We want a pocket camera quadcopter to sell as a set with our hand-gesture glove. It's for children of about eight and up, flying indoors and sending a basic live picture to a phone. It should fold by hand and go in a coat pocket: no more than 95 mm in any of the three directions when closed, with no blade sticking out. Keep it under 65 g, because it will hit people and lamps. It carries only its camera. I want 4.5 minutes of flight at about 15 W, from one 3.7 V lithium cell. The charger in the box charges the cell outside the craft, through a BT2.0 plug, and the glove talks to it at 2.4 GHz.

It will be crashed all day. Flown gently into a flat wall, it should touch with something other than its blades, and a harder crash shouldn't snap an arm. An open arm has to stay open against 25 mN·m at its hinge. Closed, it should take a 10 N squeeze at the end of an arm, and the power button should take a 30 N thumb. That button must also stop the motors at once, even if the software has hung. The cell compartment has to suit the electric toy standard, IEC 62115.

This is a cheap toy, and we plan 100,000 a year. We're a toy maker: we mould our own plastics and place our own circuit boards, and buy in the rest. The toolroom can do straight side slides but no two-shot moulds. Assembly is by hand with small presses and screwdrivers, and we have no welding for housings.

# The design

**Where four guards go**

The hard pair of demands is a 95 mm closed size and guarded propellers big enough to fly on 15 W. For a given thrust, ideal hover power goes as one over the propeller's diameter, so I want the largest propellers that will stow.

Arms that swing in level are the usual answer. A body drawn tightly round a small cell is about 24 mm wide, which leaves (95 − 24) / 2 = 35 mm for a guard on each side. Against a 54 mm propeller that costs half as much power again. Stacking the guards at different heights avoids this, but needs four unlike arms and their moulds.

So the arms fold upward. Each guard is a piece of a sphere of 46.2 mm radius, and the four close round the body like petals. One moulding is then arm, motor mount, guard and landing leg. The hinges lie 23 mm from the centre line and 10.5 mm above the base, on the diagonals, and the rotors 41 mm further out. The arms fold through 97 degrees: at 90 the sphere's side would lie 44.5 mm from the centre line, and the extra 7 degrees bring it to 41. Closed, the craft is about 83 mm wide and 83 mm high, with the blades turned along the petals. Open, the petals reach 11 mm below the body's feet.

**Lift**

I set a mass budget of 51 g. The pieces add up to about 60 g, so I size the rotors for 60. The petals lie in the wash and take back an estimated 15 % of the thrust, so each rotor has to make 60 / 4 / 0.85 = 17.6 g in hover.

A 7 mm brushed coreless motor drives each 54 mm propeller directly, with no gears to buy or break. At 17,000 rpm per volt it gives 0.56 mN·m per amp. The controller holds it to 2 A, and 0.1 A of that is lost idling, so it gives 1.9 × 0.562 = 1.07 mN·m against an estimated 0.80 in hover. I expect 24 g a rotor on a full cell: 4 × 24 × 0.85 / 60 = 1.36 times the weight. At 3.7 V it is about 1.26. That lifts it, with little to spare; whether it can climb and correct has to be tested, and if not, it needs stronger motors or less weight.

The cell is a 300 mAh pouch. All four motors at their limit and the electronics draw about 8.3 A, or 28 times its capacity per hour, so it has to be a 30 C type. A bigger cell would fly longer, but would push mass and current up together.

**Thrust tries to close it**

Thrust acts in the folding direction: 0.235 N at 41 mm is 10 mN·m. A friction hinge could hold that, but wouldn't draw the arm back to its stop. A positive latch would hold anything, and then 10 N at the tip puts 0.73 N·m into a small plastic root. I choose a sprung detent, which holds in flight and gives way in a crash.

A plunger with a 1.5 mm nose bears on a lobe on the arm's knuckle, on one round flank when open and on the other when closed. The flank presses at 30 degrees and the nose's centre is 5.1 mm from the hinge, so a 10 N spring holds 10 × tan 30° × 5.1 = 29 mN·m before friction. Over the crest the plunger retreats 2.2 mm and the spring rises to 18 N. I expect about 1 N at the tip to fold the arm. In a hard landing the belly meets the ground at 24 degrees of fold, while the arm still springs back from 45.

The plungers are acetal, on a greased nylon lobe. All four lie in one cross-shaped frame, so opposite springs push against each other through its middle.

**A body that the detents can't open**

A seam through the hinge axes would save side slides, but the plungers push the arms outward all the time and would work at the joint. I put the seam at 7.5 mm, 3 mm below the axes, and keep each fork whole in the upper shell. The price is four slides for the hinge screws' holes. Each 1.7 × 14 mm screw draws both cheeks onto an 8.5 mm aluminium bush, and the knuckle turns on the bush, so tightening the screw doesn't jam the arm.

The upper shell's lip is the closed stop and the lower shell is the open stop. Four keys and four posts in sockets carry the open stops' thrust across the seam. The seam also passes through the camera's axis, so that camera and lens surround are laid into half-pockets and trapped without glue.

Both shells are ABS with 1.1 mm walls. The petals are nylon 6, for its toughness. At this volume everything plastic is injection moulded. The petal is drawn along the motor's axis and needs one slide, for the hinge bore. Its strut is an open channel for the motor leads, closed by a cover on two ribbed pegs.

**Button, boards and wires**

The button sits on the centre line, in a crater on top of a cone, right above a 3 N switch on the flight board. I don't want a thumb's 30 N on that switch, so the skirt lands on the crater's floor after 0.9 mm, and a soft tip on the stem squashes meanwhile. We have no two-shot moulds, so the tip is a separate cap stretched over the stem; it also keeps the button in. The switch clears a hardware latch that gates all four motor switches, so a hung controller can't keep them running.

The flight board lies level on the detent frame. The video board stands in a notch at its front, soldered along the joint, over three vents in the belly. Its 0.9 W may warm it by some 45 K, still to be tested. Each motor's two leads pass the knuckle close to the hinge axis and run in a slack loop to a plug under the flight board.

The cell lies low in the belly, in a bay for cells up to 32 × 20.5 × 6.2 mm. The board's half of the BT2.0 plug hangs on a flying lead, so the pair comes out to be parted. The hatch is opened for every charge, so its captive screw runs in a brass insert.

**Putting it together**

The upper shell lies on its back. Button and tip go in, then the boards with camera and lens surround, the detent frame and two screws. Springs and plungers follow, then the finished arms with their hinge screws and motor plugs. The lower shell closes it with four screws; cell and hatch come last. Your presses and screwdrivers do all this without welding, but the brass insert is set in hot, so one press needs a heated tip. To change an arm, you take out the hatch and the cell, then the four body screws, the motor plug and one hinge screw.

**Against the brief**

- Closed size, 95 mm: met, about 83 mm each way, with the blades inside.
- Mass, 65 g: about 60 g by adding up the pieces, to be weighed. It is over my own 51 g. A 410 mAh cell adds 3 g, which makes about 63 g and leaves less than 2 g for the finger guards and a taller body. At 65 g the lift at 3.7 V falls to 1.26 × 60 / 65 = 1.16 times the weight, so climb and control must be tested with ballast up to 65 g before those guards are settled.
- Flight, 4.5 minutes: missed. 0.3 Ah / 4.5 A is 4.0 minutes at best, so about 3.7. Hover power goes as the weight to the power of 1.5, so at the full 65 g the current is 4.5 × (65 / 60)^1.5 = 5.1 A. The cell must grow to 300 × 4.5 / 3.7 × 5.1 / 4.5 = 410 mAh, and its bay with it. In the same length and width it would be about 8 mm thick, so the detent frame, boards and hinges above it have to be laid out anew.
- Power, about 15 W: 4.5 A × 3.7 V = 16.7 W, about a tenth over. At 65 g it would be 5.1 A × 3.7 V = 19 W, a quarter over: would you allow that for the full 4.5 minutes?
- Arm held open against 25 mN·m: met at the nominal sizes, 29 without friction. The margin is thin: the spring is pressed only 2.7 mm as fitted, and 0.4 mm less would use it up. Tolerances and wear aren't in that sum: they must be added up, and the spring made stronger if they need it.
- Wall before blades: met at first touch only. Square on, the guards reach 74.6 mm from the centre and the blades 72.3. With the craft tilted 20 degrees toward the wall, that lead shrinks to about half a millimetre. About 2 N bends a guard into the disc, and less uses up that half millimetre. The guard's give at a gentle flying speed has to be worked out, and the band stiffened or moved outward to suit. Keeping fingers out is missed: at its sides the band runs below the disc. Each guard must fence off its blades at their own height. A fixed rail there would hit its neighbours' on closing, as the closed discs lie only 15 mm from the centre line, so the rotors' place or the fold has to change, and that may cost weight or a smaller propeller.
- 10 N squeeze, closed: to be tested, and my main worry. One guard alone sees 5 N × 48 mm in each side of its band, which is about 5 mm wide. At 1.9 mm thick that would be some 80 MPa, too much for moist nylon. Toward the tips the neighbouring guards lie within about 1 mm and should share it. I don't count on that: the band is 3 mm thick near the strut and tapers to 1.4 mm at the tip, which gives 80 × (1.9 / 3)² = 32 MPa, or about 36 with the 0.3 mm groove in its inner face, for about 3 g in all. The upper shell's lip would also take 0.73 N·m over a lever of 6.2 mm, about 117 N. I haven't worked out the stress in that lip or in the arm's root, and must before release.
- 30 N on the button: to be tested. The skirt's bearing pressure is only 0.7 MPa; I estimate 10 N at the switch.
- Crash without a broken arm: not shown; to be tested. The detent yields only upward, so the root's strength against blows from the side and above must be calculated first.
- Motor stop with hung software: designed for, with the latch; to be tested.
- Charger and glove: the charger is met, by the BT2.0 plug on the cell. For the glove there is a 2.4 GHz radio; its link, with the Wi-Fi video running beside it, is to be tested.
- Live picture: a 0.3 megapixel camera and a Wi-Fi video board; to be tested.
- IEC 62115: designed for, with a tool-only hatch and a captive screw; to be tested.
- Cost: not costed. Four slides and the hand-fitted detents are where I'd look first.

The model that follows doesn't have the finger guards or the larger cell yet. Both hold up its release, and no mould should be cut before they are settled.

design.py (build123d, millimetres) builds the pieces and their assembly, and ends with product, the parts list, where each made piece names the folder of its shop programs. Its other words: bodies: what moves as one, the first standing still; joins: how the copies of a body hold; joints: a tree, each at 0 in the pose drawn; after: joints that move first; holds_by: the pair that keeps a setting, or hand, or load; lifted: off the floor for this move; flexible: thin and springy; stops: copies that meet at the end of a range; followers: pushed along until they touch; springs: their two ends; cables: drawn only; order: each copy with the way it comes from, and how far; show: about six seconds of the product at work; yearly: how many are made in a year; spec: the ratings, loads, sizes and flows of such a product; turn: leaves its place by turning; drives: what moves each axis; tools: tool points with their payload; balances: it walks, flies, swims or balances. Part 1 of 2:

FILE: design.py
"""Ball-folding camera quadcopter: four petal arms on detent hinges round a small body with a cone."""
from functools import cache
from math import cos, hypot, radians, sin, sqrt, tan

from build123d import *


WALL, RIB, DRAFT, LEAD_IN = 1.1, 0.95, 1.0, 0.3
BASE = (Align.CENTER, Align.CENTER, Align.MIN)

# Axes. An arm's own frame is that of flight: origin on the hinge, x outward, y along the hinge, z along the motor.
HINGE_R, HINGE_Z, FOLD = 23, 10.5, 97
ROTOR_X = 41
# arm: (heading, side of the knuckle that the leads take, blade angle when stowed)
ARMS = {"front left": (225, -1, 15), "front right": (315, 1, 12), "rear right": (45, -1, -5), "rear left": (135, 1, 0)}
HEADINGS = [heading for heading, _, _ in ARMS.values()]

# Petal: a piece of a sphere
BALL_X, BALL_Z, BALL_R = 32.5, 24.7, 46.2
SKIN, SKIN_TAPER, GROOVE = 1.8, 0.5, 0.3  # under root, strut and pod; 2.1 thick at the root
BAND, BAND_TAPER = 2.75, 1.55  # the guard's band takes the squeeze: 3 thick near the strut, 1.4 at the tip
THIN = [(-10, 12), (10, 12), (10, 3.4), (17, 2.7), (17, 7), (50, 7)]  # x and half width of what keeps the thinner skin; beside the leads its edge lies in the strut's walls
RIM = [(73.8, 0), (73, 5), (70.7, 10.5), (66.8, 15.7), (62, 19.6), (56, 22.8), (49, 25.1), (40, 26.2), (30, 25), (21.5, 21.1),
       (15, 15.9), (10.5, 11.5), (7.3, 9.6), (3.8, 8), (-0.8, 6.3)]  # x, y of the guard's outer edge
# x, y and draft of the guard's opening, from the tip along the band and back along the strut
OPENING = [(71.1, 0, 30), (70.3, 4.4, 29), (68.1, 9.3, 27), (64.1, 13.9, 23), (58.4, 17.6, 19), (51, 20.4, 16), (42, 21.5, 14), (33.4, 20.6, 12),
           (25, 17.3, 7), (19.8, 13.7, 4), (16.6, 9.8, 3), (16.1, 6.8, 2), (17.5, 4.3, 2), (21, 3.1, 2), (26, 3, 2), (31, 3.4, 2), (35, 4.3, 2),
           (38.3, 5.5, 2), (41.5, 6.1, 2), (44.7, 4.8, 2), (46.5, 2.5, 2), (47, 0, 2)]
SPINE = [(-4, 4.3), (6, 4.3), (19, 2.9), (38, 2.9)]  # x and half width of the strut, at its foot
SPINE_Z, SPINE_R, SPINE_DRAFT = 19, 35.5, 0.7  # centre height and radius of its hollow back
KNUCKLE_R, BACK_DRAFT, STOP_STEP = 3.5, 1.5, 0.3  # the root's walls and web stand that step above the cover, and take the closed stop
GATE_PAD, GATE_Z, GATE_SWEEP_R = (-4.4, -3, -2.8, -1.7), (-1.8, -0.7), 5  # on the root's end beside the lobe, where its scar touches nothing
POD_D, POD_BORE, POD_TOP = 10.8, 8.6, -7.2
POD_SLIT, POD_GRIP = 1.2, 0.2  # the slit takes the leads, and lets the pod spring open on the can
WINDOW_X, WINDOW_L, WINDOW_W = 35.6, 3.8, 3.2
COVER_FROM, COVER_TO, COVER_W, WEB_END, HOOD = 7, 35.4, 5.6, 5.8, (2.5, 0.8)  # the cover's forked end closes the knuckle's front, beside its middle web
PEGS, PEG, PEG_HOLE, LEAD_ROOM = (12, 28), 1.7, 1.5, 1.3  # the pegs are 0.05 tight, and 0.2 over their three crush ribs

# Detent: a greased lobe on the knuckle lies on one side of the plunger's nose when open, on the other when closed
# Its round flanks press at 30 degrees at most. Open, the spring's 10 N holds 29 mN m without friction; full thrust asks 10 mN m.
# An arm springs back open from 45 degrees, and the belly lands at 24. About 1 N at the tip folds it, so that a crash doesn't break it.
LOBE_R, LOBE_W, FLANK, FLANK_R, CREST_R = 5.8, 2.6, 30, (3.6, 4.5), 1
NOSE_R, NOSE_X = 1.5, 5.1
LIFT = LOBE_R + NOSE_R - NOSE_X
PLUNGER, PLUNGER_L, CHANNEL, TAIL = 2 * NOSE_R, 6.75, 3.2, (7, 1.4, 1)
SPRING_D, SPRING_WIRE, SPRING_COILS, SPRING_FITTED, SPRING_FREE = 3, 0.5, 11, 10, 12.7
SPRING_R = HINGE_R - NOSE_X + NOSE_R - PLUNGER_L - SPRING_FITTED
PLAY = 0.1

# Coreless motor 0716 and propeller
MOTOR_D, MOTOR_L, MOTOR_TOP, SHAFT_D, SHAFT_OUT, LEAD_D = 7, 16.5, -0.8, 0.8, 4.8, 0.6
MOTOR_Z = MOTOR_TOP - MOTOR_L
PROP_Z, HUB_D, HUB_TOP, HUB_FOOT, HUB_GRIP, HUB_FLAT = 2.9, 4, 2.5, -2.7, 0.06, 1.6
BLADE, BLADE_NOSE, BLADE_TAIL = 0.75, 0.3, 0.45  # thick enough to fill in nylon
# radius, chord seen along the shaft, pitch angle
BLADE_ROWS = [(1, 2.2, 24), (4, 3.9, 23), (8, 5.7, 20), (13, 6.8, 16), (18, 6.6, 13), (22, 5.5, 11), (25, 3.9, 10), (26.5, 2.4, 9), (27, 1.2, 9)]

# Body
BASE_Z, SEAM_Z, LEDGE_Z, DECK_Z = 0.5, 7.5, 16, 19.7
SIDE_X, CORNER_R, PLAN_R, BILGE_R = 24.6, 26.1, 5, 4.5  # an octagon
DECK, ROOF_W, ROOF_R, DECK_DRAFT = 17.6, 6.2, 3, 8  # the raised deck and the four roofs over the hinges
PANEL_Y, PANEL_R, CHIN_Y, CHIN_Z, CHIN_SLOPE = 21.5, 50, 23.3, 6.3, 35
CONE_TOP, CONE_R, CONE_WAIST, CONE_FOOT, CRATER_R = 33.5, 8.2, (10.1, 24.5), 15.5, 7.3
# The button's skirt lands on the crater's floor. A soft tip on its stem keeps it in, and passes about 10 N at most to the switch
BUTTON_TOP, SKIRT_Z, BUTTON_FREE, BUTTON_STOP = 36.3, 31, 0.3, 0.9
STEM_D, TIP_D, TIP_BORE, TIP_L, TIP_PAD = 4, 5.6, 3.4, 8, 2.5
BUTTON_GAP = 0.4  # the stem guides the button; its skirt clears the crater with its paint and its gate's scar
CRATER_Z = SKIRT_Z - BUTTON_STOP
LENS_D, LENS_TIP, LENS_HOLE, RING_D, RING_Y = 8.7, 26.7, 3.4, 10.8, 24.2
SLOT_W, CHEEK_R, CHEEK_HEAD, CHEEK_THREAD = 4.33, 20, 6.1, 8.3  # the hinge's fork: half gap, inner end, outer faces
SCOOP_W, RAMP = 7.2, 24.9  # the lower shell's scoop under each root: half width, and radius plus height on its ramp
SCREW_D, PILOT_D, CLEAR_D, HEAD_D, HEAD_BORE, POST_D = 1.7, 1.3, 1.9, 3.2, 3.8, 3.6  # thread-forming screws
SCREW_L, HINGE_SCREW_L, HEAD_H = 6, 14, 1.4
# The screw draws both cheeks onto the bush, and so ties the shell's four walls into a ring against the detents' push
BUSH_D, BUSH_BORE, BUSH_L, BUSH_CHAMFER, SPOT_FACE, FORK_CHAMFER = 3.2, 1.8, 8.5, 0.15, 0.2, 0.5
HEAD_SEAT = SPOT_FACE - CHEEK_HEAD
BODY_SCREWS = [(-6.8, -16.6), (6.8, -16.6), (-5, 21.1), (5, 21.1)]
BODY_SCREW_Z, POST_FOOT = 2.7, 3.8
KEY_X, KEY_Y, KEY_W, KEY_H = 20.3, 6.3, 1.2, 1.8  # ribs that rise past the seam, and take the open stops' thrust across it
FOOT = (19.9, 9.7)

# Inside
CELL, CELL_BOARD, CELL_Z = (30, 20, 6), (2, 20, 5), 1.52  # pouch cell 602030, and its taped protection board
# The bay takes that cell at its largest, 32 x 20.5 x 6.2 with square corners. Behind the cell lie its plug and both leads.
BAY_X, BAY_Y, BAY_REAR, BAY_CORNER = 16.4, 10.55, 17.9, 0.4
BAY = [(0, -BAY_Y), (9.5, -BAY_Y), (9.5, -13), (10.5, -13), (12.95, -BAY_Y), (BAY_X - BAY_CORNER, -BAY_Y), (BAY_X, BAY_CORNER - BAY_Y),
       (BAY_X, BAY_Y - BAY_CORNER), (BAY_X - BAY_CORNER, BAY_Y), (12.95, BAY_Y), (9.5, 14), (9.5, 15.7), (7.3, BAY_REAR), (0, BAY_REAR)]
CEILING_Z = HINGE_Z - CHANNEL / 2
BAY_WINDOW, LEAD_SLOT = (7.5, 14.5, -3.2, 3.2), (-8.8, 8.8, 12, 16.3)  # in the ceiling: air for the cell, and room for its leads
VENT_W, HATCH_VENTS, CHIN_VENTS = 1.2, (6, 3, 8.4, 7), (-18, -12.4, 2.3, 3)  # length, pitches and count; from, to, pitch and count
HATCH_T, HATCH_LEDGE, HATCH_GAP, HATCH_SCREW, TAB_R, TAB_Z, TONGUE_X, TONGUE_W = 1, 0.7, 0.2, (19.5, 0), 2.6, 2.85, -18.8, 6
TONGUE_Z = BASE_Z + WALL + 0.15
# The hatch is opened for every charge: its screw runs in brass. The retainer lets its thread in, closes on its neck, and keeps it in the hatch (IEC 62115).
INSERT_D, INSERT_L, HATCH_SCREW_D, HATCH_SCREW_L, NECK_D, NECK_L = 2.6, 3, 1.6, 6, 1.15, 3.7
INSERT_Z = TAB_Z - RIB + NECK_L
RETAINER_D, RETAINER_BORE, RETAINER_T = 3.5, 1.25, 0.2
FRAME_Z = HINGE_Z + CHANNEL / 2
SWEEP_R = LOBE_R + 0.2
FRAME_END = HINGE_R - SWEEP_R + PLAY
BOARD_Z, BOARD_T = FRAME_Z + RIB, 0.8
BOARD_TOP = BOARD_Z + BOARD_T
PROP_RIB = (FRAME_END - 1, FRAME_END + 0.1, -1.8, 1.8)  # a rib under each roof backs the board and the frame's end against the plunger's side load
# The video board stands in the flight board's notch, on its shoulders, and is soldered to it along the notch on both faces.
VIDEO, VIDEO_Y, VIDEO_Z, VIDEO_SHOULDER = (15, 15), -12.1, 10.3, 9.4
VIDEO_PITCH, VIDEO_LAND, VIDEO_FLEX, VIDEO_AERIAL, BOARD_R = 3, (2.2, 1.4), (0, 6.2), (8, 6.2), 0.6
NOTCH_X = VIDEO[0] / 2 + BOARD_R
BOARD = [(0, VIDEO_Y), (NOTCH_X, VIDEO_Y), (NOTCH_X, -14.3), (10.3, -14.3), (17, -7.6), (17, 7.6), (7.4, 17.2), (0, 17.2)]
BOARD_SCREWS, BOARD_HOLE = [(-13.5, 0), (13.5, 0)], 2
MOTOR_SOCKET, CELL_PADS, BAROMETER, AERIAL = (12, 4.4), (5.5, 14.2), (5.8, 3.2), (-6, 13.5)
# Molex PicoBlade and BT2.0: width, height, back, mouth and depth of the socket, and the plug's grip; envelopes without contacts
PICOBLADE, BT2 = (4.25, 3.4, -1.05, 4.45, 2.8, 1.2), (6, 3.6, -5.5, 0.5, 4.8, 5)
CELL_PITCH, CELL_PLUG_Y = 2.5, 14.65
LAMPS, LAMP_HOLE = [(8.5, 13.5), (-8.5, 13.5)], 1.8  # the status lights, each under a hole in the deck behind the cone
BAROMETER_H, FOAM, FOAM_T = 0.95, 5, 3
SWITCH_H, STEM_H, BUTTON_TRAVEL = 1.4, 0.5, 0.25
TIP_Z = BOARD_TOP + SWITCH_H + STEM_H
GUIDE_Z = TIP_Z + TIP_L + BUTTON_FREE
CAMERA, CAMERA_T, CAMERA_Y, BARREL_D, BARREL_L, BARREL_NOSE = 8, 3, -18.2, 6, 7.1, 1.6


# ---------------------------------------------------------------- shared forms
def both_sides(half):
    """A closed outline from its half at +x, whose ends lie on the y axis."""
    return [*half[1:-1], *[(-x, y) for x, y in half[-2:0:-1]]]


def rectangle(x0, x1, y0, y1):
    return [(x0, y0), (x1, y0), (x1, y1), (x0, y1)]


def turned(point, angle):
    a = radians(angle)
    return point[0] * cos(a) - point[1] * sin(a), point[0] * sin(a) + point[1] * cos(a)


def outline(points, inset=0, radius=0):
    with BuildSketch() as sketch:
        with BuildLine():
            Polyline(*points, close=True)
        make_face()
        if inset:
            offset(amount=-inset, kind=Kind.INTERSECTION)
        if radius:
            fillet(sketch.vertices(), radius)
    return sketch.sketch


def prism(shape, z0, z1, draft=DRAFT):
    """A sketch or a list of corners at z0, drawn up or down to z1 and narrowing on the way."""
    face = (outline(shape) if isinstance(shape, list) else shape).face()
    way = (0, 0, abs(z1 - z0))
    solid = Solid.extrude_taper(face, way, draft) if draft else Solid.extrude(face, way)
    return (solid if solid.center().Z * (z1 - z0) > 0 else solid.mirror(Plane.XY)).translate((0, 0, z0))


def peg(at, d, z0, z1, draft=DRAFT):
    """A round boss or core pin, d across at z0 and narrowing toward z1."""
    plane = Plane((*at, z0), z_dir=(0, 0, z1 - z0))
    return Solid.make_cone(d / 2, d / 2 - abs(z1 - z0) * tan(radians(draft)), abs(z1 - z0), plane) if draft else Solid.make_cylinder(d / 2, abs(z1 - z0), plane)


def rod(x, z, d, y0, y1):
    return Solid.make_cylinder(d / 2, y1 - y0, Plane((x, y0, z), z_dir=(0, 1, 0)))


def across(points, y0, y1):
    """A side view (x, z) drawn straight from y0 to y1."""
    return Solid.extrude(Face(Wire.make_polygon([(x, y0, z) for x, z in points])), (0, y1 - y0, 0))


def left_and_right(*shapes):
    return [*shapes, *[shape.mirror(Plane.YZ) for shape in shapes]]


def at_corners(*shapes):
    return [shape.rotate(Axis.Z, heading) for heading in HEADINGS for shape in shapes]


# ---------------------------------------------------------------- arm
def ball(inset=0):
    return Solid.make_sphere(BALL_R - inset, Plane((BALL_X, 0, BALL_Z), x_dir=(0, 0, 1), z_dir=(0, 1, 0)))


def hollow(skin=SKIN, taper=SKIN_TAPER):
    """The skin's inner face."""
    return ball(skin).translate((taper, 0, 0))


def on_ball(x, y, inset=0):
    return Vector(x, y, BALL_Z - sqrt((BALL_R - inset) ** 2 - (x - BALL_X) ** 2 - y ** 2))


def spine_height(x, below=0):
    return SPINE_Z - sqrt((SPINE_R + below) ** 2 - (x - BALL_X) ** 2)


def spine_back(below=0):
    """All that lies above the strut's hollow back."""
    return Solid.make_cylinder(SPINE_R + below, 20, Plane((BALL_X, -10, SPINE_Z), x_dir=(0, 0, 1), z_dir=(0, 1, 0)))


def spine_plan(inset=0, start=SPINE[0][0], end=SPINE[-1][0]):
    half = [(start, SPINE[0][1]), *[(x, y) for x, y in SPINE[1:-1] if start < x], (end, SPINE[-1][1])]
    return [*[(x, inset - y) for x, y in half], *[(x, y - inset) for x, y in half[::-1]]]


def lofted_wall(feet, leans, z0, z1, closed):
    """A solid from z0 to z1 whose side runs through the feet, each leaning by so many mm a mm of height."""
    wires = []
    for z in (z0, z1):
        points = [Vector(foot.X + lean.X * (z - foot.Z), foot.Y + lean.Y * (z - foot.Z), z) for foot, lean in zip(feet, leans)]
        steps = [0]
        for a, b in zip(feet, feet[1:] + feet[:closed]):
            steps.append(steps[-1] + (b - a).length)
        edge = Edge.make_spline(points, periodic=closed, parameters=steps)
        wires.append(Wire([edge] if closed else [edge, Edge.make_line(points[-1], points[0])]))
    return Solid.make_loft(wires, ruled=True)


@cache
def guard_outside():
    """The guard's outer edge stands square to the skin."""
    feet = [on_ball(x, -y) for x, y in RIM[:0:-1]] + [on_ball(x, y) for x, y in RIM]
    apex = Vector(BALL_X, 0, BALL_Z + 8)
    return lofted_wall(feet, [(apex - foot) / (apex - foot).Z for foot in feet], -23, 8, False)


@cache
def guard_opening():
    rows = [*OPENING, *[(x, -y, draft) for x, y, draft in OPENING[-2:0:-1]]]
    feet, leans = [on_ball(x, y) for x, y, _ in rows], []
    for k, (_, _, draft) in enumerate(rows):
        way = sum(((b - a).normalized() for a, b in ((feet[k - 1], feet[k]), (feet[k], feet[(k + 1) % len(rows)]))), Vector())
        leans.append(Vector(-way.Y, way.X).normalized() * tan(radians(draft)))
    return lofted_wall(feet, leans, -23, 5, True)


def guard_groove():
    """The band is hollowed on its inner face, between two beads."""
    def edge(share, lean):
        centre, half = Vector(BALL_X, 0, BALL_Z), []
        for (x0, y0), (x1, y1, _) in zip(RIM[:10], OPENING):
            out = (on_ball(x0, y0) * (1 - share) + on_ball(x1, y1) * share - centre).normalized()
            half.append(centre + out * (BALL_R - BAND + BAND_TAPER * out.X))
        feet = [Vector(p.X, -p.Y, p.Z) for p in half[:0:-1]] + half
        return lofted_wall(feet, [Vector(p.X - BALL_X, p.Y).normalized() * lean for p in feet], -23, 8, False)
    return (edge(0.25, 0.05) - edge(0.6, -0.3)) & hollow(BAND - GROOVE, BAND_TAPER)


def behind_root():
    """All that lies behind the root's back face, which is the open stop."""
    return across([(-KNUCKLE_R, 0), (-KNUCKLE_R + 12 * tan(radians(BACK_DRAFT)), -12), (-20, -12), (-20, 0.5), (-KNUCKLE_R - 0.02, 0.5)], -12, 12)


def knuckle_web():
    return prism(rectangle(-6, WEB_END, -LOBE_W / 2 - 0.1, LOBE_W / 2 + 0.1), -12, 7, 0.5)


def lobe():
    """The detent's lobe: two round flanks, which meet the nose the fold angle apart."""
    with BuildPart() as part:
        with BuildSketch(Plane.XZ) as sketch:
            for radius, side, turn, mode in zip(FLANK_R, (1, -1), (0, -FOLD), (Mode.ADD, Mode.INTERSECT)):
                x, z = turned((NOSE_R + radius, 0), side * FLANK)
                with Locations(turned((x - NOSE_X, z), turn)):
                    Circle(radius, mode=mode)
            fillet(sketch.vertices().sort_by_distance((0, 0, 0))[-1], CREST_R)
        extrude(amount=LOBE_W, both=True)
        add(knuckle_web(), mode=Mode.INTERSECT)
    return part.part


def lead_window():
    """The window at the pod's foot: its steel also opens the pod's wall for the leads."""
    return prism(rectangle(WINDOW_X - WINDOW_L / 2, WINDOW_X + WINDOW_L / 2, -WINDOW_W / 2, WINDOW_W / 2), -23, MOTOR_Z - 0.1)


@cache
def make_petal():
    foot, pod = -22, (ROTOR_X, 0)
    spine = prism(spine_plan(), foot, 5, SPINE_DRAFT)
    with BuildPart() as guard:
        add(guard_outside())
        add(spine)
        add(ball(), mode=Mode.INTERSECT)
        thin = prism([*[(x, -y) for x, y in THIN], *THIN[::-1]], 8, -23, 0.5)
        add([hollow(BAND, BAND_TAPER), hollow() & thin, guard_opening(), guard_groove()], mode=Mode.SUBTRACT)
    with BuildPart() as side:  # the strut seen along the hinge, stepped down for its cover
        add(across(rectangle(-KNUCKLE_R - 1, ROTOR_X, foot, 0), -6, 6))
        add(spine_back(-STOP_STEP), mode=Mode.SUBTRACT)
        add(spine_back(RIB) & across(rectangle(COVER_FROM - PLAY, ROTOR_X, foot, 0), -7, 7), mode=Mode.SUBTRACT)
        add(rod(0, 0, 2 * KNUCKLE_R, -6, 6))
    with BuildPart() as channel:
        add(prism(spine_plan(RIB + 27 * tan(radians(SPINE_DRAFT)) - 0.25, -5, ROTOR_X), 5, foot, 0.5))
        add(knuckle_web(), mode=Mode.SUBTRACT)
        for x in PEGS:  # webs that take the cover's pegs; the leads pass over them
            add(prism(rectangle(x - 1.7, x + 1.7, -5, 5), foot, 0, 0.5) - spine_back(RIB + LEAD_ROOM), mode=Mode.SUBTRACT)
    with BuildPart() as frame:
        add(spine)
        add(side.part, mode=Mode.INTERSECT)
        add(channel.part, mode=Mode.SUBTRACT)
        add(peg(pod, POD_D, foot, POD_TOP))
        add(peg(pod, POD_BORE, POD_TOP, foot, 0.5), mode=Mode.SUBTRACT)
        add(prism(rectangle(ROTOR_X - POD_D / 2 - 0.3, ROTOR_X, -POD_SLIT / 2, POD_SLIT / 2), POD_TOP, MOTOR_Z - 0.2, 0.5), mode=Mode.SUBTRACT)
        # four ribs seat the can on ledges, and grip it near their top, where the pod gives
        can, grip = MOTOR_D / 2, (MOTOR_D - POD_GRIP) / 2
        rib = across([(can - 0.9, foot), (can - 0.9, MOTOR_Z), (can, MOTOR_Z), (can, POD_TOP - 5), (grip, POD_TOP - 3.5), (grip, POD_TOP - 1.4), (can + 0.4, POD_TOP - 0.6),
                      (POD_BORE / 2 + 0.3, POD_TOP - 0.6), (POD_BORE / 2 + 0.3, foot)], -1, 1) & prism(rectangle(1, 6, -0.6, 0.6), foot, POD_TOP, 0.5)
        add([r.translate(pod) for r in at_corners(rib)])
        add(ball(SKIN / 2), mode=Mode.INTERSECT)
    with BuildPart() as petal:
        add(guard.part)
        add(frame.part)
        add([behind_root(), lead_window()], mode=Mode.SUBTRACT)
        add([lobe(), prism(rectangle(*GATE_PAD), *GATE_Z, 0)])
        add(rod(0, 0, BUSH_D + 2 * PLAY, -6, 6), mode=Mode.SUBTRACT)
        add([peg((x, 0), PEG_HOLE, 0, on_ball(x, 0, RIB).Z + 0.3, 0) for x in PEGS], mode=Mode.SUBTRACT)
    return petal.part


@cache
def make_lead_cover():
    """Closes the strut's channel over the motor leads."""
    with BuildPart() as cover:
        add(prism(spine_plan(0, SPINE[0][0], COVER_TO), -22, HOOD[1], SPINE_DRAFT))
        add(prism(rectangle(-5, HOOD[0], -6, 6), HOOD[1], -22, 0.5), mode=Mode.SUBTRACT)
        for x, y0, y1 in ((WEB_END + 0.2, -LOBE_W / 2 - 0.2, LOBE_W / 2 + 0.2), (COVER_FROM, COVER_W / 2, 6), (COVER_FROM, -6, -COVER_W / 2)):
            z = spine_height(x, RIB)  # the fork's crotch and its two shoulders end square to the sheet
            add(across([(0, -12), (x, -12), (x, z), (x + 9, z + 9), (0, z + 9)], y0, y1), mode=Mode.SUBTRACT)
        add(spine_back(RIB), mode=Mode.INTERSECT)
        for x in PEGS:
            tip = on_ball(x, 0, RIB).Z + 0.6
            with BuildPart() as pin:
                with BuildSketch(Plane((x, 0, tip))):
                    Circle(PEG_HOLE / 2 + 0.025)
                extrude(amount=spine_height(x) + 1 - tip)
                chamfer(pin.edges().sort_by(Axis.Z)[0], 0.25)
                with BuildSketch(Plane((x, 0, tip + 0.3))):
                    with PolarLocations(PEG / 2 - 0.15, 3):
                        Circle(0.15)
                extrude(amount=spine_height(x) + 0.7 - tip)
            add(pin.part)
        add(spine_back() - rod(0, 0, 2 * KNUCKLE_R, -6, 6) - prism(rectangle(0, KNUCKLE_R + 0.05, -6, 6), -KNUCKLE_R, 0), mode=Mode.SUBTRACT)
    return cover.part


def blade_section(radius, chord, pitch):
    """A cambered aerofoil; it rises to its leading edge at +y."""
    at = lambda f, up: Vector(radius, f * chord / 2, f * chord / 2 * tan(radians(pitch)) + up)
    half, nose, tail, camber = BLADE / 2, BLADE_NOSE / 2, BLADE_TAIL / 2, chord * 0.04
    face = lambda way: Edge.make_spline([at(-1, way * tail), at(-0.55, 0.7 * camber + way * half * 0.92), at(0.3, camber + way * half),
                                         at(0.84, 0.3 * camber + way * half * 0.9), at(1, way * nose)])
    return Wire([face(1), Edge.make_line(at(1, nose), at(1, -nose)), face(-1), Edge.make_line(at(-1, -tail), at(-1, tail))])


@cache
def make_propeller_ccw():
    blade = Solid.make_loft([blade_section(*row) for row in BLADE_ROWS])
    with BuildPart() as propeller:
        with BuildSketch(Plane.XZ):
            with BuildLine():
                Polyline((0, HUB_FOOT), (1.4, HUB_FOOT), (HUB_D / 2 - 0.1, -1.1), (HUB_D / 2, 0), (HUB_D / 2 - 0.05, 0.9))
                ThreePointArc((HUB_D / 2 - 0.05, 0.9), (1.5, 1.85), (HUB_FLAT / 2, HUB_TOP))
                Polyline((HUB_FLAT / 2, HUB_TOP), (0, HUB_TOP), (0, HUB_FOOT))
            make_face()
        revolve(axis=Axis.Z)
        add([blade, blade.rotate(Axis.Z, 180)])
        with BuildSketch(Plane.XY.offset(HUB_FOOT)):  # four flats grip the 0.8 mm shaft, and yield into the corners between them
            Circle(SHAFT_D / 2 + 0.04)
            Rectangle(SHAFT_D - HUB_GRIP, SHAFT_D - HUB_GRIP, mode=Mode.INTERSECT)
        extrude(amount=MOTOR_TOP + SHAFT_OUT - PROP_Z - HUB_FOOT, mode=Mode.SUBTRACT)
        add(peg((0, 0), SHAFT_D + 0.4, HUB_FOOT, HUB_FOOT + 0.4, 35), mode=Mode.SUBTRACT)
    return propeller.part


@cache
def make_propeller_cw():
    with BuildPart() as propeller:
        add(make_propeller_ccw().mirror(Plane.XZ))
    return propeller.part


def make_motor_can():
    with BuildPart() as can:
        Cylinder(MOTOR_D / 2, MOTOR_L, align=BASE)
        fillet(can.edges().sort_by(Axis.Z)[-1], 0.4)
        chamfer(can.edges().sort_by(Axis.Z)[0], 0.2)
        with Locations((0, 0, MOTOR_L)):
            Cylinder(1, 0.5, align=BASE)  # front bush
        with Locations((0, 0, 1.5)):
            Cylinder(SHAFT_D / 2 + 0.02, MOTOR_L, align=BASE, mode=Mode.SUBTRACT)
    return can.part


def make_motor_shaft():
    with BuildPart() as shaft:
        with Locations((0, 0, 1.55)):
            Cylinder(SHAFT_D / 2, MOTOR_L + SHAFT_OUT - 1.55, align=BASE)
    return shaft.part


# ---------------------------------------------------------------- detent
@cache
def make_plunger():
    """Origin in the middle of the nose; the flat tail carries the spring."""
    back, half = NOSE_R - PLUNGER_L, PLUNGER / 2
    with BuildPart() as plunger:
        with BuildSketch(Plane.XZ):
            with BuildLine():
                Polyline((0, half), (back, half), (back, -half), (0, -half))
                ThreePointArc((0, -half), (NOSE_R, 0), (0, half))
            make_face()
        extrude(amount=half, both=True)
        with BuildSketch(Plane.YZ.offset(back)):
            Rectangle(*TAIL[1:])
        extrude(amount=-TAIL[0])
        chamfer(plunger.faces().sort_by(Axis.X)[0].edges(), 0.25)
    return plunger.part


def make_detent_spring():
    with BuildPart() as spring:
        with BuildSketch():
            Circle(SPRING_D / 2)
            Circle(SPRING_D / 2 - SPRING_WIRE, mode=Mode.SUBTRACT)
        extrude(amount=SPRING_FITTED)
    return spring.part


@cache
def make_detent_frame():
    """A cross of four channels that carries the flight board and guides springs and plungers; the lower shell closes it."""
    inner, outer = CHANNEL / 2 + 0.02, CHANNEL / 2 + RIB + 0.1
    with BuildPart() as frame:
        add(at_corners(prism(rectangle(-1, FRAME_END, -outer, outer), BOARD_Z, CEILING_Z, 0.5)))
        with BuildSketch() as bar:
            SlotCenterToCenter(2 * BOARD_SCREWS[1][0], POST_D)
        add(prism(bar.sketch, BOARD_Z, FRAME_Z))
        add(at_corners(prism(rectangle(SPRING_R - 0.03, FRAME_END + 1, -inner, inner), CEILING_Z, FRAME_Z, 0.5)), mode=Mode.SUBTRACT)
        add(prism(rectangle(-1.4, 1.4, -1.4, 1.4), CEILING_Z, FRAME_Z, 0.5).rotate(Axis.Z, 45), mode=Mode.SUBTRACT)
        add([peg(at, CLEAR_D, FRAME_Z, BOARD_Z, 0) for at in BOARD_SCREWS], mode=Mode.SUBTRACT)
    return frame.part


def make_hinge_bush():
    with BuildPart() as bush:
        with BuildSketch():
            Circle(BUSH_D / 2)
            Circle(BUSH_BORE / 2, mode=Mode.SUBTRACT)
        extrude(amount=BUSH_L)
        chamfer(bush.faces().sort_by(Axis.Z)[-1].outer_wire().edges(), BUSH_CHAMFER)
    return bush.part


# ---------------------------------------------------------------- body
def hull_plan(inset=0):
    side = CORNER_R * sqrt(2) - SIDE_X
    return outline(both_sides([(0, -SIDE_X), (side, -SIDE_X), (SIDE_X, -side), (SIDE_X, side), (side, SIDE_X), (0, SIDE_X)]), inset, PLAN_R - inset)


def panel_hollow(inset, z):
    """The camera panel is dished between the two front hinges, with draft from the seam to z."""
    return peg((0, -PANEL_Y - PANEL_R), 2 * (PANEL_R + inset), SEAM_Z, z, -1.5)


def deck_plan(inset=0):
    arm = [(DECK * sqrt(2) - ROOF_W, -ROOF_W), (30, -ROOF_W), (30, ROOF_W), (DECK * sqrt(2) - ROOF_W, ROOF_W)]
    return outline([turned(point, heading) for heading in sorted(HEADINGS) for point in arm], inset)


@cache
def upper_form(inset=0):
    """The upper shell's skin; with an inset, the room inside it."""
    foot = SEAM_Z
    with BuildPart() as low:
        add(prism(hull_plan(inset), foot, LEDGE_Z - inset, 1.5))
        if not inset:
            chamfer(low.faces().sort_by(Axis.Z)[-1].edges(), 0.4)
            add(peg((0, -PANEL_Y - PANEL_R), 2 * PANEL_R, LEDGE_Z - 0.6, DECK_Z, -45), mode=Mode.SUBTRACT)
        add(panel_hollow(inset, DECK_Z), mode=Mode.SUBTRACT)
    with BuildPart() as deck:
        add(prism(deck_plan(inset), LEDGE_Z - 2 * inset - 0.5, DECK_Z - inset, DECK_DRAFT))
        add(prism(hull_plan(inset), foot, DECK_Z, 1.5), mode=Mode.INTERSECT)
        ends = [e for e in deck.faces().sort_by(Axis.Z)[-1].edges() if e.length > 5 and hypot(e.center().X, e.center().Y) > CORNER_R - inset - 1]
        fillet(ends, ROOF_R - inset)
    with BuildPart() as form:
        add([low.part, deck.part])
        with BuildSketch(Plane.XZ):
            waist = (CONE_WAIST[0] - inset, CONE_WAIST[1] - inset * 0.3)
            with BuildLine():
                flank = Line((CONE_R - inset * 0.9, CONE_TOP), waist)
                flare = TangentArc(waist, (CONE_FOOT - inset * 0.3, DECK_Z - inset), tangent=flank % 1)
                Polyline(flare @ 1, (0, DECK_Z - inset), (0, CONE_TOP), flank @ 0)
            make_face()
        revolve(axis=Axis.Z)
    return form.part


@cache
def lower_form(inset=0):
    """The lower shell's skin; with an inset, the room inside it."""
    with BuildPart() as tray:
        add(prism(hull_plan(inset), SEAM_Z, BASE_Z + inset, 1.5))
        fillet(tray.faces().sort_by(Axis.Z)[0].edges(), BILGE_R - inset)
        chin = Plane((0, -CHIN_Y, CHIN_Z), z_dir=(0, cos(radians(CHIN_SLOPE)), sin(radians(CHIN_SLOPE))))
        split(bisect_by=chin.offset(inset))  # the panel ends below in a shallow V
        add(panel_hollow(inset, 0), mode=Mode.SUBTRACT)
    return tray.part


def lens_ring(z0, z1):
    return rod(0, SEAM_Z, RING_D, -RING_Y, -PANEL_Y + WALL) & across(rectangle(-9, 9, z0, z1), -30, 0)


def lens_seat(way):
    """The half in one shell (way 1 above the seam, -1 below): the bore for the lens surround, slots for its ears, the hole for the
    camera's barrel and the pocket for its head, with their lead-ins. The lower pocket is open toward the video board."""
    ear, half = CAMERA_Y - RIB, CAMERA / 2 + PLAY + 0.04
    head = rectangle(-half, half, CAMERA_Y - 0.04, CAMERA_Y + CAMERA_T + (PLAY if way > 0 else 2))
    ears = rectangle(-5.9, 5.9, ear - 1.1, ear)
    return [rod(0, SEAM_Z, LENS_D + PLAY, -30, ear), prism(ears, SEAM_Z, SEAM_Z + way * 2.1, 0), rod(0, SEAM_Z, BARREL_D + 2 * PLAY, ear - 1, CAMERA_Y + 0.05),
            prism(head, SEAM_Z, SEAM_Z + way * (CAMERA / 2 + PLAY), 0.5),
            *[prism(outline(mouth, -0.22), SEAM_Z, SEAM_Z + way * 0.5, 30) for mouth in (head, ears)]]


def crater():
    """The button's seat, and the bore that guides its stem."""
    return [peg((0, 0), 2 * CRATER_R, CONE_TOP + 0.1, CRATER_Z, 0.5), peg((0, 0), STEM_D + 2 * PLAY, CRATER_Z, GUIDE_Z, 0.5),
            peg((0, 0), STEM_D + 2 * (PLAY + LEAD_IN), CRATER_Z, CRATER_Z - 0.5, 45)]


def hinge_slot(top):
    """The fork's gap; its chamfered mouth leads the bush in."""
    half = [(CHEEK_R - 1, SLOT_W), (CORNER_R - FORK_CHAMFER, SLOT_W), (CORNER_R + 2, SLOT_W + FORK_CHAMFER + 2)]
    return prism([*[(x, -y) for x, y in half], *half[::-1]], SEAM_Z, top, 0.5)


def hinge_bore():
    """For a hinge screw: head room, a clearance hole through one cheek, and the pilot hole in the other, out through the wall."""
    with BuildPart() as bore:
        add([rod(HINGE_R, HINGE_Z, HEAD_BORE - 0.2, -18, HEAD_SEAT), rod(HINGE_R, HINGE_Z, CLEAR_D, HEAD_SEAT, SLOT_W - 1),
             rod(HINGE_R, HINGE_Z, PILOT_D, 0, 15)])
    return bore.part


def lip_height():
    """The roof's lip is the closed stop: its outer edge meets the back of the strut."""
    x, z = turned((BALL_X, SPINE_Z), FOLD)
    lip = CORNER_R - 9 * tan(radians(1.5)) - HINGE_R
    return HINGE_Z + z - sqrt((SPINE_R - STOP_STEP) ** 2 - (lip - x) ** 2) + 0.02


@cache
def make_upper_shell():
    with BuildPart() as room:
        add(upper_form(WALL))
        boss = prism(rectangle(HINGE_R - POST_D / 2 - 0.1, CORNER_R + 1, 0, CHEEK_THREAD), DECK_Z, SEAM_Z, 0.5)
        cheeks = prism(rectangle(CHEEK_R, CORNER_R + 1, -CHEEK_HEAD, CHEEK_HEAD), DECK_Z, SEAM_Z, 0.5) + boss - hinge_slot(DECK_Z)
        add(at_corners(cheeks), mode=Mode.SUBTRACT)
        add(prism(rectangle(-7, 7, -SIDE_X, CAMERA_Y + 0.05), LEDGE_Z, SEAM_Z, 0.5)
            - prism(rectangle(-5.9, 5.9, CAMERA_Y - RIB - 1.1, CAMERA_Y - RIB), SEAM_Z, LEDGE_Z, 0.5), mode=Mode.SUBTRACT)
        half, back = CAMERA / 2 + PLAY - 0.04, CAMERA_Y + CAMERA_T
        holder = [(half, CAMERA_Y - 0.3), (half + 1.2, CAMERA_Y - 0.3), (half + 1.2, back + 1.15), (half - 1.1, back + 1.15), (half - 1.1, back), (half, back)]
        add(left_and_right(prism(holder, DECK_Z, SEAM_Z, 0.5)), mode=Mode.SUBTRACT)
        add([prism(rectangle(x - 0.55, x + 0.55, y + 1, SIDE_X), LEDGE_Z, SEAM_Z, 0.5) for x, y in BODY_SCREWS[2:]], mode=Mode.SUBTRACT)
        add(at_corners(prism(rectangle(*PROP_RIB), DECK_Z, BOARD_TOP, 0.5)), mode=Mode.SUBTRACT)
        add([peg((0, 0), 4 * CRATER_R, CONE_TOP, CRATER_Z - WALL, 0), peg((0, 0), STEM_D + 2 * (PLAY + WALL), CRATER_Z, GUIDE_Z, 0.5)], mode=Mode.SUBTRACT)
        add([peg(at, POST_D, DECK_Z + 1, BOARD_TOP, 0.5) for at in BOARD_SCREWS], mode=Mode.SUBTRACT)
    with BuildPart() as shell:
        add([upper_form(), lens_ring(SEAM_Z, DECK_Z)])
        add(room.part, mode=Mode.SUBTRACT)
        under_skin = upper_form(WALL / 2) + prism(hull_plan(WALL), SEAM_Z, 0)
        add([peg(at, POST_D + 0.1, DECK_Z, POST_FOOT, 0.5) & under_skin for at in BODY_SCREWS])
        add([peg(at, PILOT_D + 0.04, POST_FOOT, BODY_SCREW_Z + SCREW_L + 0.8, 0.5) for at in BODY_SCREWS], mode=Mode.SUBTRACT)
        add([peg(at, PILOT_D + 0.04, BOARD_TOP, FRAME_Z + SCREW_L + 0.6, 0.5) for at in BOARD_SCREWS], mode=Mode.SUBTRACT)
        add([*at_corners(hinge_slot(lip_height()), hinge_bore()), *lens_seat(1), *crater()], mode=Mode.SUBTRACT)
        add([peg(at, LAMP_HOLE, DECK_Z - 2 * WALL, DECK_Z + 1) for at in LAMPS], mode=Mode.SUBTRACT)
    return shell.part


def scoop():
    """Room for a root to swing down into. Its back wall is the open stop."""
    wall = lambda z: HINGE_R - KNUCKLE_R + (HINGE_Z - z) * tan(radians(BACK_DRAFT))
    top, knee = CEILING_Z + 1, RAMP - wall(RAMP - HINGE_R + KNUCKLE_R)
    side = across([(wall(top), top), (wall(knee), knee), (RAMP + 1, -1), (30, -1), (30, top)], -10, 10)
    return side & prism(rectangle(10, 31, -SCOOP_W - 0.1, SCOOP_W + 0.1), top, -1)


def bay(inset=0, top=CEILING_Z - RIB):
    return prism(outline(both_sides(BAY), inset), BASE_Z, top, 0.5)


def hatch_plan(inset=0):
    """The hatch's seat: a ledge round the bay, except at the cell's corners, and a recess at the tongue."""
    corner = (BAY_X + BAY_Y - BAY_CORNER) / sqrt(2) + 0.05 - inset
    with BuildSketch() as plan:
        add(outline(both_sides(BAY), inset - HATCH_LEDGE))
        Rectangle(2 * corner, 2 * corner, rotation=45, mode=Mode.INTERSECT)
        add(outline(rectangle(TONGUE_X, 0, -TONGUE_W / 2 - 0.5, TONGUE_W / 2 + 0.5), inset))
    return plan.sketch


@cache
def lower_hollows():
    """What is cored from underneath: cell bay, hatch seat, screw wells and a pocket under each ramp."""
    back, ramp = HINGE_R - KNUCKLE_R + 0.2, RAMP - WALL * sqrt(2)
    pocket = across([(back - 1, 0), (back - 1, ramp - back + 1), (ramp, 0)], -8, 8) & prism(rectangle(back, 30, 1.2 - SCOOP_W, SCOOP_W - 1.2), 0, 8)
    with BuildSketch() as tab:
        with Locations((HATCH_SCREW[0] - 2.5, 0)):
            SlotCenterToCenter(5, 2 * (TAB_R + HATCH_GAP + 0.05))
    return [bay(), prism(hatch_plan(), BASE_Z, BASE_Z + HATCH_T), prism(tab.sketch, 0, TAB_Z),
            peg(HATCH_SCREW, RETAINER_D + 2 * PLAY, TAB_Z, TAB_Z + RETAINER_T + PLAY), peg(HATCH_SCREW, HATCH_SCREW_D + 0.5, TAB_Z, INSERT_Z, 0),
            *[peg(at, HEAD_BORE, 0, BODY_SCREW_Z) for at in BODY_SCREWS], *at_corners(pocket)]


def lower_openings():
    """Through the bay's ceiling for air and leads, through its end wall for the hatch's tongue, and through the floor under the video board."""
    top, under, (y0, y1, pitch, count) = CEILING_Z + 1, CEILING_Z - RIB - 0.1, CHIN_VENTS
    return [prism(rectangle(*LEAD_SLOT), top, under), *left_and_right(prism(rectangle(*BAY_WINDOW), top, under)),
            prism(rectangle(TONGUE_X - 1.6, 0.6 - BAY_X, -TONGUE_W / 2 - 0.5, TONGUE_W / 2 + 0.5), top, BASE_Z + WALL),
            prism(rectangle(TONGUE_X, 0.6 - BAY_X, -TONGUE_W / 2 - 0.3, TONGUE_W / 2 + 0.3), BASE_Z + WALL, BASE_Z, 0),
            *[prism(rectangle(-VENT_W / 2, VENT_W / 2, y0, y1), POST_FOOT, 0).translate(((k - (count - 1) / 2) * pitch, 0, 0)) for k in range(count)]]


def plug_cradle():
    """A wall that parts the cell from its plug, and ribs behind it: the mated plug lies loose between them and the hatch."""
    top, over, under = CEILING_Z - RIB / 2, CELL_Z + BT2[1] + 0.2, BASE_Z + HATCH_T
    ribs = [prism(rectangle(x, x + WALL, LEAD_SLOT[3] + 0.2, BAY_REAR + 0.3), top, z, 0.5) for x, z in ((2, over), (0.2 - BT2[2], under))]
    return [prism(rectangle(BT2[2] - 0.5, 0.5 - BT2[2], BAY_Y - 0.05, BAY_Y + RIB), top, under, 0.5), *left_and_right(*ribs)]


def seam_keys():
    wall, top = SIDE_X - WALL - PLAY, SEAM_Z + KEY_H
    side = across([(KEY_X, BASE_Z), (KEY_X + 0.15, top), (wall - 0.45, top), (wall - 0.04, top - 0.5), (wall, SEAM_Z), (SIDE_X, SEAM_Z), (SIDE_X, BASE_Z)], -10, 10)
    return left_and_right(*[side & prism(rectangle(KEY_X - 1, SIDE_X + 1, y - KEY_W / 2, y + KEY_W / 2), BASE_Z, top, 0.5) for y in (-KEY_Y, KEY_Y)])


@cache
def make_lower_shell():
    stop, half, front = HINGE_R - KNUCKLE_R, CAMERA / 2 + PLAY, -BAY_Y - 1
    sockets = [(at, SEAM_Z if at[1] > 0 else POST_FOOT + 0.8) for at in BODY_SCREWS]  # the upper shell's posts stand in them
    with BuildPart() as inside:  # all that stands on the floor
        add([bay(-1, CEILING_Z), bay(-HATCH_LEDGE - RIB, BASE_Z + HATCH_T + RIB)])
        add(at_corners(prism(rectangle(stop - 1.05, 30, -SCOOP_W - 1.15, SCOOP_W + 1.15), BASE_Z, SEAM_Z, 0.5)))
        add(at_corners(prism(rectangle(15.4, stop + 0.5, 0.1 - SLOT_W, SLOT_W - 0.1), BASE_Z, CEILING_Z, 0.5)))  # stops, and floors for the plungers
        add([peg(at, HEAD_BORE + 2 * RIB, BASE_Z, top, 0.5) for at, top in sockets])
        add([peg(HATCH_SCREW, 2 * (TAB_R + HATCH_GAP + RIB), BASE_Z, TAB_Z + WALL), peg(HATCH_SCREW, 2 * INSERT_D + 0.2, TAB_Z, INSERT_Z + INSERT_L)])
        x, y = BODY_SCREWS[3]
        add(left_and_right(prism([(x - 1.9, BAY_REAR + 0.5), (x + 3.2, BAY_REAR + 0.5), (x + 1.9, y), (x + 1.9, SIDE_X), (x - 1.9, SIDE_X)], BASE_Z, SEAM_Z, 0.5)))
        x, y = BODY_SCREWS[1]
        add(left_and_right(prism([(x, y), (x + 2, y - 2), (x + 5.5, y + 1.5), (x + 2.6, y + 3.4), (x, y + 2.6)], BASE_Z, POST_FOOT + 0.8, 0.5)))
        add(prism(rectangle(-7, 7, -SIDE_X, CAMERA_Y + 0.05), BASE_Z, SEAM_Z, 0.5))
        add(prism(rectangle(-half - 1.1, half + 1.1, CAMERA_Y - 0.3, CAMERA_Y + CAMERA_T), BASE_Z, SEAM_Z, 0.5))
        add(seam_keys())
        add(lower_form(WALL / 2) + prism(hull_plan(WALL / 2), SEAM_Z, SEAM_Z + KEY_H + 1), mode=Mode.INTERSECT)
    with BuildPart() as shell:
        add([lower_form(), lens_ring(0, SEAM_Z)])
        add(lower_form(WALL), mode=Mode.SUBTRACT)
        add([inside.part, *feet()])
        add([*at_corners(scoop()), *lower_hollows(), *lens_seat(-1), *lower_openings()], mode=Mode.SUBTRACT)
        add(plug_cradle())
        add(at_corners(rod(HINGE_R, HINGE_Z, 2 * SWEEP_R, -LOBE_W / 2 - 0.3, LOBE_W / 2 + 0.3),  # the sweep of the lobe and of the gate's pad
                       rod(HINGE_R, HINGE_Z, 2 * GATE_SWEEP_R, GATE_PAD[2] - 0.3, 0)), mode=Mode.SUBTRACT)
        add(prism(rectangle(-NOTCH_X - 0.3, NOTCH_X + 0.3, front - 2, front + 0.45), CEILING_Z, CEILING_Z - 0.8, 35), mode=Mode.SUBTRACT)  # leads the video board in
        add([peg(at, POST_D + 0.05, SEAM_Z, POST_FOOT, 0.5) for at in BODY_SCREWS], mode=Mode.SUBTRACT)
        add([peg(at, POST_D + 2 * LEAD_IN, top, top - 0.5, 45) for at, top in sockets], mode=Mode.SUBTRACT)
        add([*[peg(at, CLEAR_D, BASE_Z, SEAM_Z, 0) for at in BODY_SCREWS], peg(HATCH_SCREW, INSERT_D, INSERT_Z, CEILING_Z, 0)], mode=Mode.SUBTRACT)
    return shell.part


def feet():
    return left_and_right(*[peg((FOOT[0], side * FOOT[1]), 1.8, BASE_Z + 0.7, 0, 15) for side in (-1, 1)])


@cache
def make_hatch():
    tongue, root = TONGUE_Z, TONGUE_X + HATCH_GAP
    with BuildPart() as hatch:
        add(prism(hatch_plan(HATCH_GAP), BASE_Z, BASE_Z + HATCH_T))
        with BuildSketch(mode=Mode.PRIVATE) as tab:
            with Locations(HATCH_SCREW):
                Circle(TAB_R)
                Rectangle(HATCH_SCREW[0] - BAY_X + PLAY, 2 * TAB_R, align=(Align.MAX, Align.CENTER))
        add(prism(tab.sketch, BASE_Z, TAB_Z))
        add(across([(root, BASE_Z), (root, tongue), (root - 1.2, tongue), (root - 1.2, tongue + WALL), (root + WALL, tongue + WALL),
                    (root + WALL, BASE_Z)], -TONGUE_W / 2, TONGUE_W / 2))
        add([peg(HATCH_SCREW, CLEAR_D, BASE_Z, TAB_Z, 0), peg(HATCH_SCREW, HEAD_BORE - 0.3, BASE_Z, TAB_Z - RIB)], mode=Mode.SUBTRACT)
        with BuildSketch(Plane.XY.offset(BASE_Z)):
            with GridLocations(*HATCH_VENTS[1:], 2):
                SlotOverall(HATCH_VENTS[0], VENT_W, rotation=90)
        extrude(amount=HATCH_T, mode=Mode.SUBTRACT)
    return hatch.part


@cache
def make_button():
    r, end = CRATER_R - BUTTON_GAP, TIP_Z + TIP_PAD
    with BuildPart() as stem:  # a cross with round edges
        add([prism(rectangle(-STEM_D, STEM_D, -0.68, 0.68), BUTTON_TOP - 0.8, end, 0.5).rotate(Axis.Z, angle) for angle in (0, 90)])
        add(peg((0, 0), STEM_D, BUTTON_TOP - 0.8, end, 0.5), mode=Mode.INTERSECT)
    with BuildPart() as button:
        with BuildSketch(Plane.XZ):
            with BuildLine():
                Polyline((r - 0.04, CONE_TOP + 0.2), (r, SKIRT_Z), (r - WALL, SKIRT_Z), (r - WALL - 0.04, CONE_TOP - 0.3))
                SagittaArc((r - WALL - 0.04, CONE_TOP - 0.3), (0, BUTTON_TOP - WALL), -0.45)
                Line((0, BUTTON_TOP - WALL), (0, BUTTON_TOP))
                TangentArc((0, BUTTON_TOP), (r - 0.04, CONE_TOP + 0.2), tangent=(1, 0))
            make_face()
        revolve(axis=Axis.Z)
        add(stem.part)
    return button.part


def make_button_tip():
    """A cap of 70 Shore A, stretched over the button's stem."""
    with BuildPart() as tip:
        add(peg((0, 0), TIP_D, TIP_L, 0))
        fillet(tip.edges().sort_by(Axis.Z)[0], 0.5)
        add([peg((0, 0), TIP_BORE, TIP_L, TIP_PAD, 0.5), peg((0, 0), TIP_BORE + 2 * LEAD_IN, TIP_L, TIP_L - 0.6, 35)], mode=Mode.SUBTRACT)
    return tip.part


@cache
def make_lens_surround():
    """Along z from its back face; two ears lie in the shells' slots, and the camera looks through the flared hole in its tip."""
    r, tip, hole = LENS_D / 2, LENS_TIP + CAMERA_Y - RIB, LENS_HOLE / 2
    with BuildPart() as dome:
        with BuildSketch(Plane.XZ):
            with BuildLine():
                Polyline((r - 0.08, tip - 2.2), (r, 0), (r - 1.05, 0), (r - 1.13, tip - 2.55))
                RadiusArc((r - 1.13, tip - 2.55), (hole - 0.3, tip - 1), -3.9)
                Line((hole - 0.3, tip - 1), (hole, tip))
                RadiusArc((hole, tip), (r - 0.08, tip - 2.2), 5)
            make_face()
        revolve(axis=Axis.Z)
        add([prism(rectangle(r - 0.7, 5.75, -2, 2), 0, 1).rotate(Axis.Z, angle) for angle in (0, 180)])
    return dome.part


# ---------------------------------------------------------------- electrics
def make_flight_board():
    with BuildPart() as board:
        add(prism(outline(both_sides(BOARD), radius=BOARD_R), 0, BOARD_T, 0))
        add([peg(at, BOARD_HOLE, 0, BOARD_T, 0) for at in BOARD_SCREWS], mode=Mode.SUBTRACT)
    return board.part


def make_video_board():
    x, y, shoulder = VIDEO[0] / 2, VIDEO[1] / 2, BOARD_TOP - VIDEO_Z
    with BuildPart() as board:
        add(prism(outline(both_sides([(0, -y), (x, -y), (x, shoulder), (VIDEO_SHOULDER, shoulder), (VIDEO_SHOULDER, y), (0, y)]), radius=BOARD_R), 0, BOARD_T, 0))
    return board.part


def make_camera():
    """Looks along z from the front of its 8 mm head."""
    with BuildPart() as camera:
        Box(CAMERA, CAMERA, CAMERA_T, align=(Align.CENTER, Align.CENTER, Align.MAX))
        Cylinder(BARREL_D / 2, BARREL_L, align=BASE)
        chamfer(camera.edges().sort_by(Axis.Z)[-1], BARREL_NOSE)
        with Locations((0, 0, BARREL_L - 0.2)):
            Cone(0.6, 1, 0.2, align=BASE, mode=Mode.SUBTRACT)
    return camera.part

def make_cell():
    with BuildPart() as cell:
        with Locations((CELL_BOARD[0] / 2, 0, 0)):
            Box(*CELL, align=BASE)
        fillet(cell.edges(), 0.6)
        with Locations(((CELL_BOARD[0] - CELL[0]) / 2 + 1, 0, (CELL[2] - CELL_BOARD[2]) / 2)):
            Box(CELL_BOARD[0] + 1, *CELL_BOARD[1:], align=(Align.MAX, Align.CENTER, Align.MIN))
    return cell.part


def make_switch_base():
    with BuildPart() as base:
        Box(4.2, 2.8, SWITCH_H, align=BASE)
        with Locations((0, 0, 0.5)):
            Cylinder(0.9, SWITCH_H, align=BASE, mode=Mode.SUBTRACT)
    return base.part


def make_switch_stem():
    with BuildPart() as stem:
        with Locations((0, 0, 0.5 + BUTTON_TRAVEL)):
            Cylinder(0.87, SWITCH_H + STEM_H - 0.5 - BUTTON_TRAVEL, align=BASE)
    return stem.part


def make_barometer():
    with BuildPart() as sensor:
        Box(2.5, 2, BAROMETER_H, align=BASE)
        with Locations((0.6, 0.4, BAROMETER_H)):
            Hole(0.15, 0.3)
    return sensor.part


def make_barometer_foam():
    """Keeps wash and light off the sensor, which sinks a third into it. Adhesive lies along two edges only, clear of the vent."""
    with BuildPart() as foam:
        with BuildSketch():
            RectangleRounded(FOAM, FOAM, 0.8)
        extrude(amount=FOAM_T)
    return foam.part


def make_socket(width, height, back, mouth, deep):
    """A socket that opens toward +x, with a keyway in its roof."""
    with BuildPart() as socket:
        add(across(rectangle(back, mouth, 0, height), -width / 2, width / 2))
        add(across(rectangle(mouth - deep, mouth, 0.5, height - 0.5), 0.5 - width / 2, width / 2 - 0.5), mode=Mode.SUBTRACT)
        add(across(rectangle(mouth - deep, mouth, height - 0.6, height), -0.55, 0.55), mode=Mode.SUBTRACT)
    return socket.part


def make_plug(width, height, back, mouth, deep, grip):
    """The keyed plug for that socket, drawn where it sits; it is a friction fit."""
    with BuildPart() as plug:
        add(across(rectangle(mouth - deep + 0.1, mouth, 0.49, height - 0.49), 0.49 - width / 2, width / 2 - 0.49))
        chamfer(plug.faces().sort_by(Axis.X)[0].edges(), 0.3)
        add(across(rectangle(mouth - deep + 0.6, mouth, height - 0.6, height - 0.1), -0.45, 0.45))
        add(across(rectangle(mouth, mouth + grip, 0.2, height - 0.1), -width / 2, width / 2))
    return plug.part


def cross_recess(top):
    blade = across([(-0.95, top), (-0.25, top - 0.95), (0.25, top - 0.95), (0.95, top)], -0.22, 0.22)
    return [blade, blade.rotate(Axis.Z, 90)]


def make_screw(length, tip=1.35):
    """A pan head thread-forming screw for plastics; the shank points to -z."""
    with BuildPart() as screw:
        Cylinder(HEAD_D / 2, HEAD_H, align=BASE)
        fillet(screw.edges().sort_by(Axis.Z)[-1], 0.6)
        add([peg((0, 0), SCREW_D, 0, tip - length, 0), peg((0, 0), SCREW_D, tip - length, -length, 27)])
        add(cross_recess(HEAD_H), mode=Mode.SUBTRACT)
    return screw.part


def make_hatch_screw():
    with BuildPart() as screw:
        Cylinder(HEAD_D / 2, 1.3, align=BASE)
        fillet(screw.edges().sort_by(Axis.Z)[-1], 0.65)
        add([peg((0, 0), NECK_D, 0, -NECK_L, 0), peg((0, 0), HATCH_SCREW_D, -NECK_L, -HATCH_SCREW_L, 0)])
        chamfer(screw.edges().sort_by(Axis.Z)[0], 0.2)
        add(cross_recess(1.3), mode=Mode.SUBTRACT)
    return screw.part


def make_screw_retainer():
    """Its three sprung tongues are drawn flat"""
    with BuildPart() as retainer:
        with BuildSketch():
            Circle(RETAINER_D / 2)
            Circle(RETAINER_BORE / 2, mode=Mode.SUBTRACT)
            with PolarLocations(RETAINER_BORE / 2, 3):
                SlotOverall(RETAINER_BORE, 0.3, mode=Mode.SUBTRACT)
        extrude(amount=RETAINER_T)
    return retainer.part


def make_hatch_insert():
    with BuildPart() as insert:
        with BuildSketch():
            Circle(INSERT_D / 2)
            Circle(HATCH_SCREW_D / 2, mode=Mode.SUBTRACT)
        extrude(amount=-INSERT_L)
    return insert.part


# ---------------------------------------------------------------- places
def corner(name):
    return Rot(0, 0, ARMS[name][0])


def arm(name):
    """Where an arm's own frame lies in the closed ball."""
    return corner(name) * Pos(HINGE_R, 0, HINGE_Z) * Rot(0, -FOLD, 0)


def motor(name):
    return arm(name) * Pos(ROTOR_X, 0, MOTOR_Z)


def propeller(name):
    return arm(name) * Pos(ROTOR_X, 0, PROP_Z) * Rot(0, 0, ARMS[name][2])


def quarter(name):
    """The signs of x and y at that arm's corner."""
    return [1 if v > 0 else -1 for v in turned((1, 0), ARMS[name][0])]


def motor_socket(name):
    """Under the board, opening toward the nearer side wall."""
    sx, sy = quarter(name)
    return Pos(sx * MOTOR_SOCKET[0], sy * MOTOR_SOCKET[1], BOARD_Z) * Rot(0, 0, 90 - 90 * sx) * Rot(180, 0, 0)


def point(place, *p):
    return [round(v, 3) for v in (place * Pos(*p)).position]


def way(place, *d):
    return [round(v, 4) for v in ((place * Pos(*d)).position - place.position).normalized()]


HEAD_DOWN = Rot(180, 0, 0)
CELL_SOCKET_AT = Pos(0, CELL_PLUG_Y, CELL_Z)
VIDEO_AT = Pos(0, VIDEO_Y, VIDEO_Z) * Rot(90, 0, 0)
LEFT_FRONT, RIGHT_FRONT, RIGHT_REAR, LEFT_REAR = ARMS
CCW, CW = (LEFT_FRONT, RIGHT_REAR), (RIGHT_FRONT, LEFT_REAR)
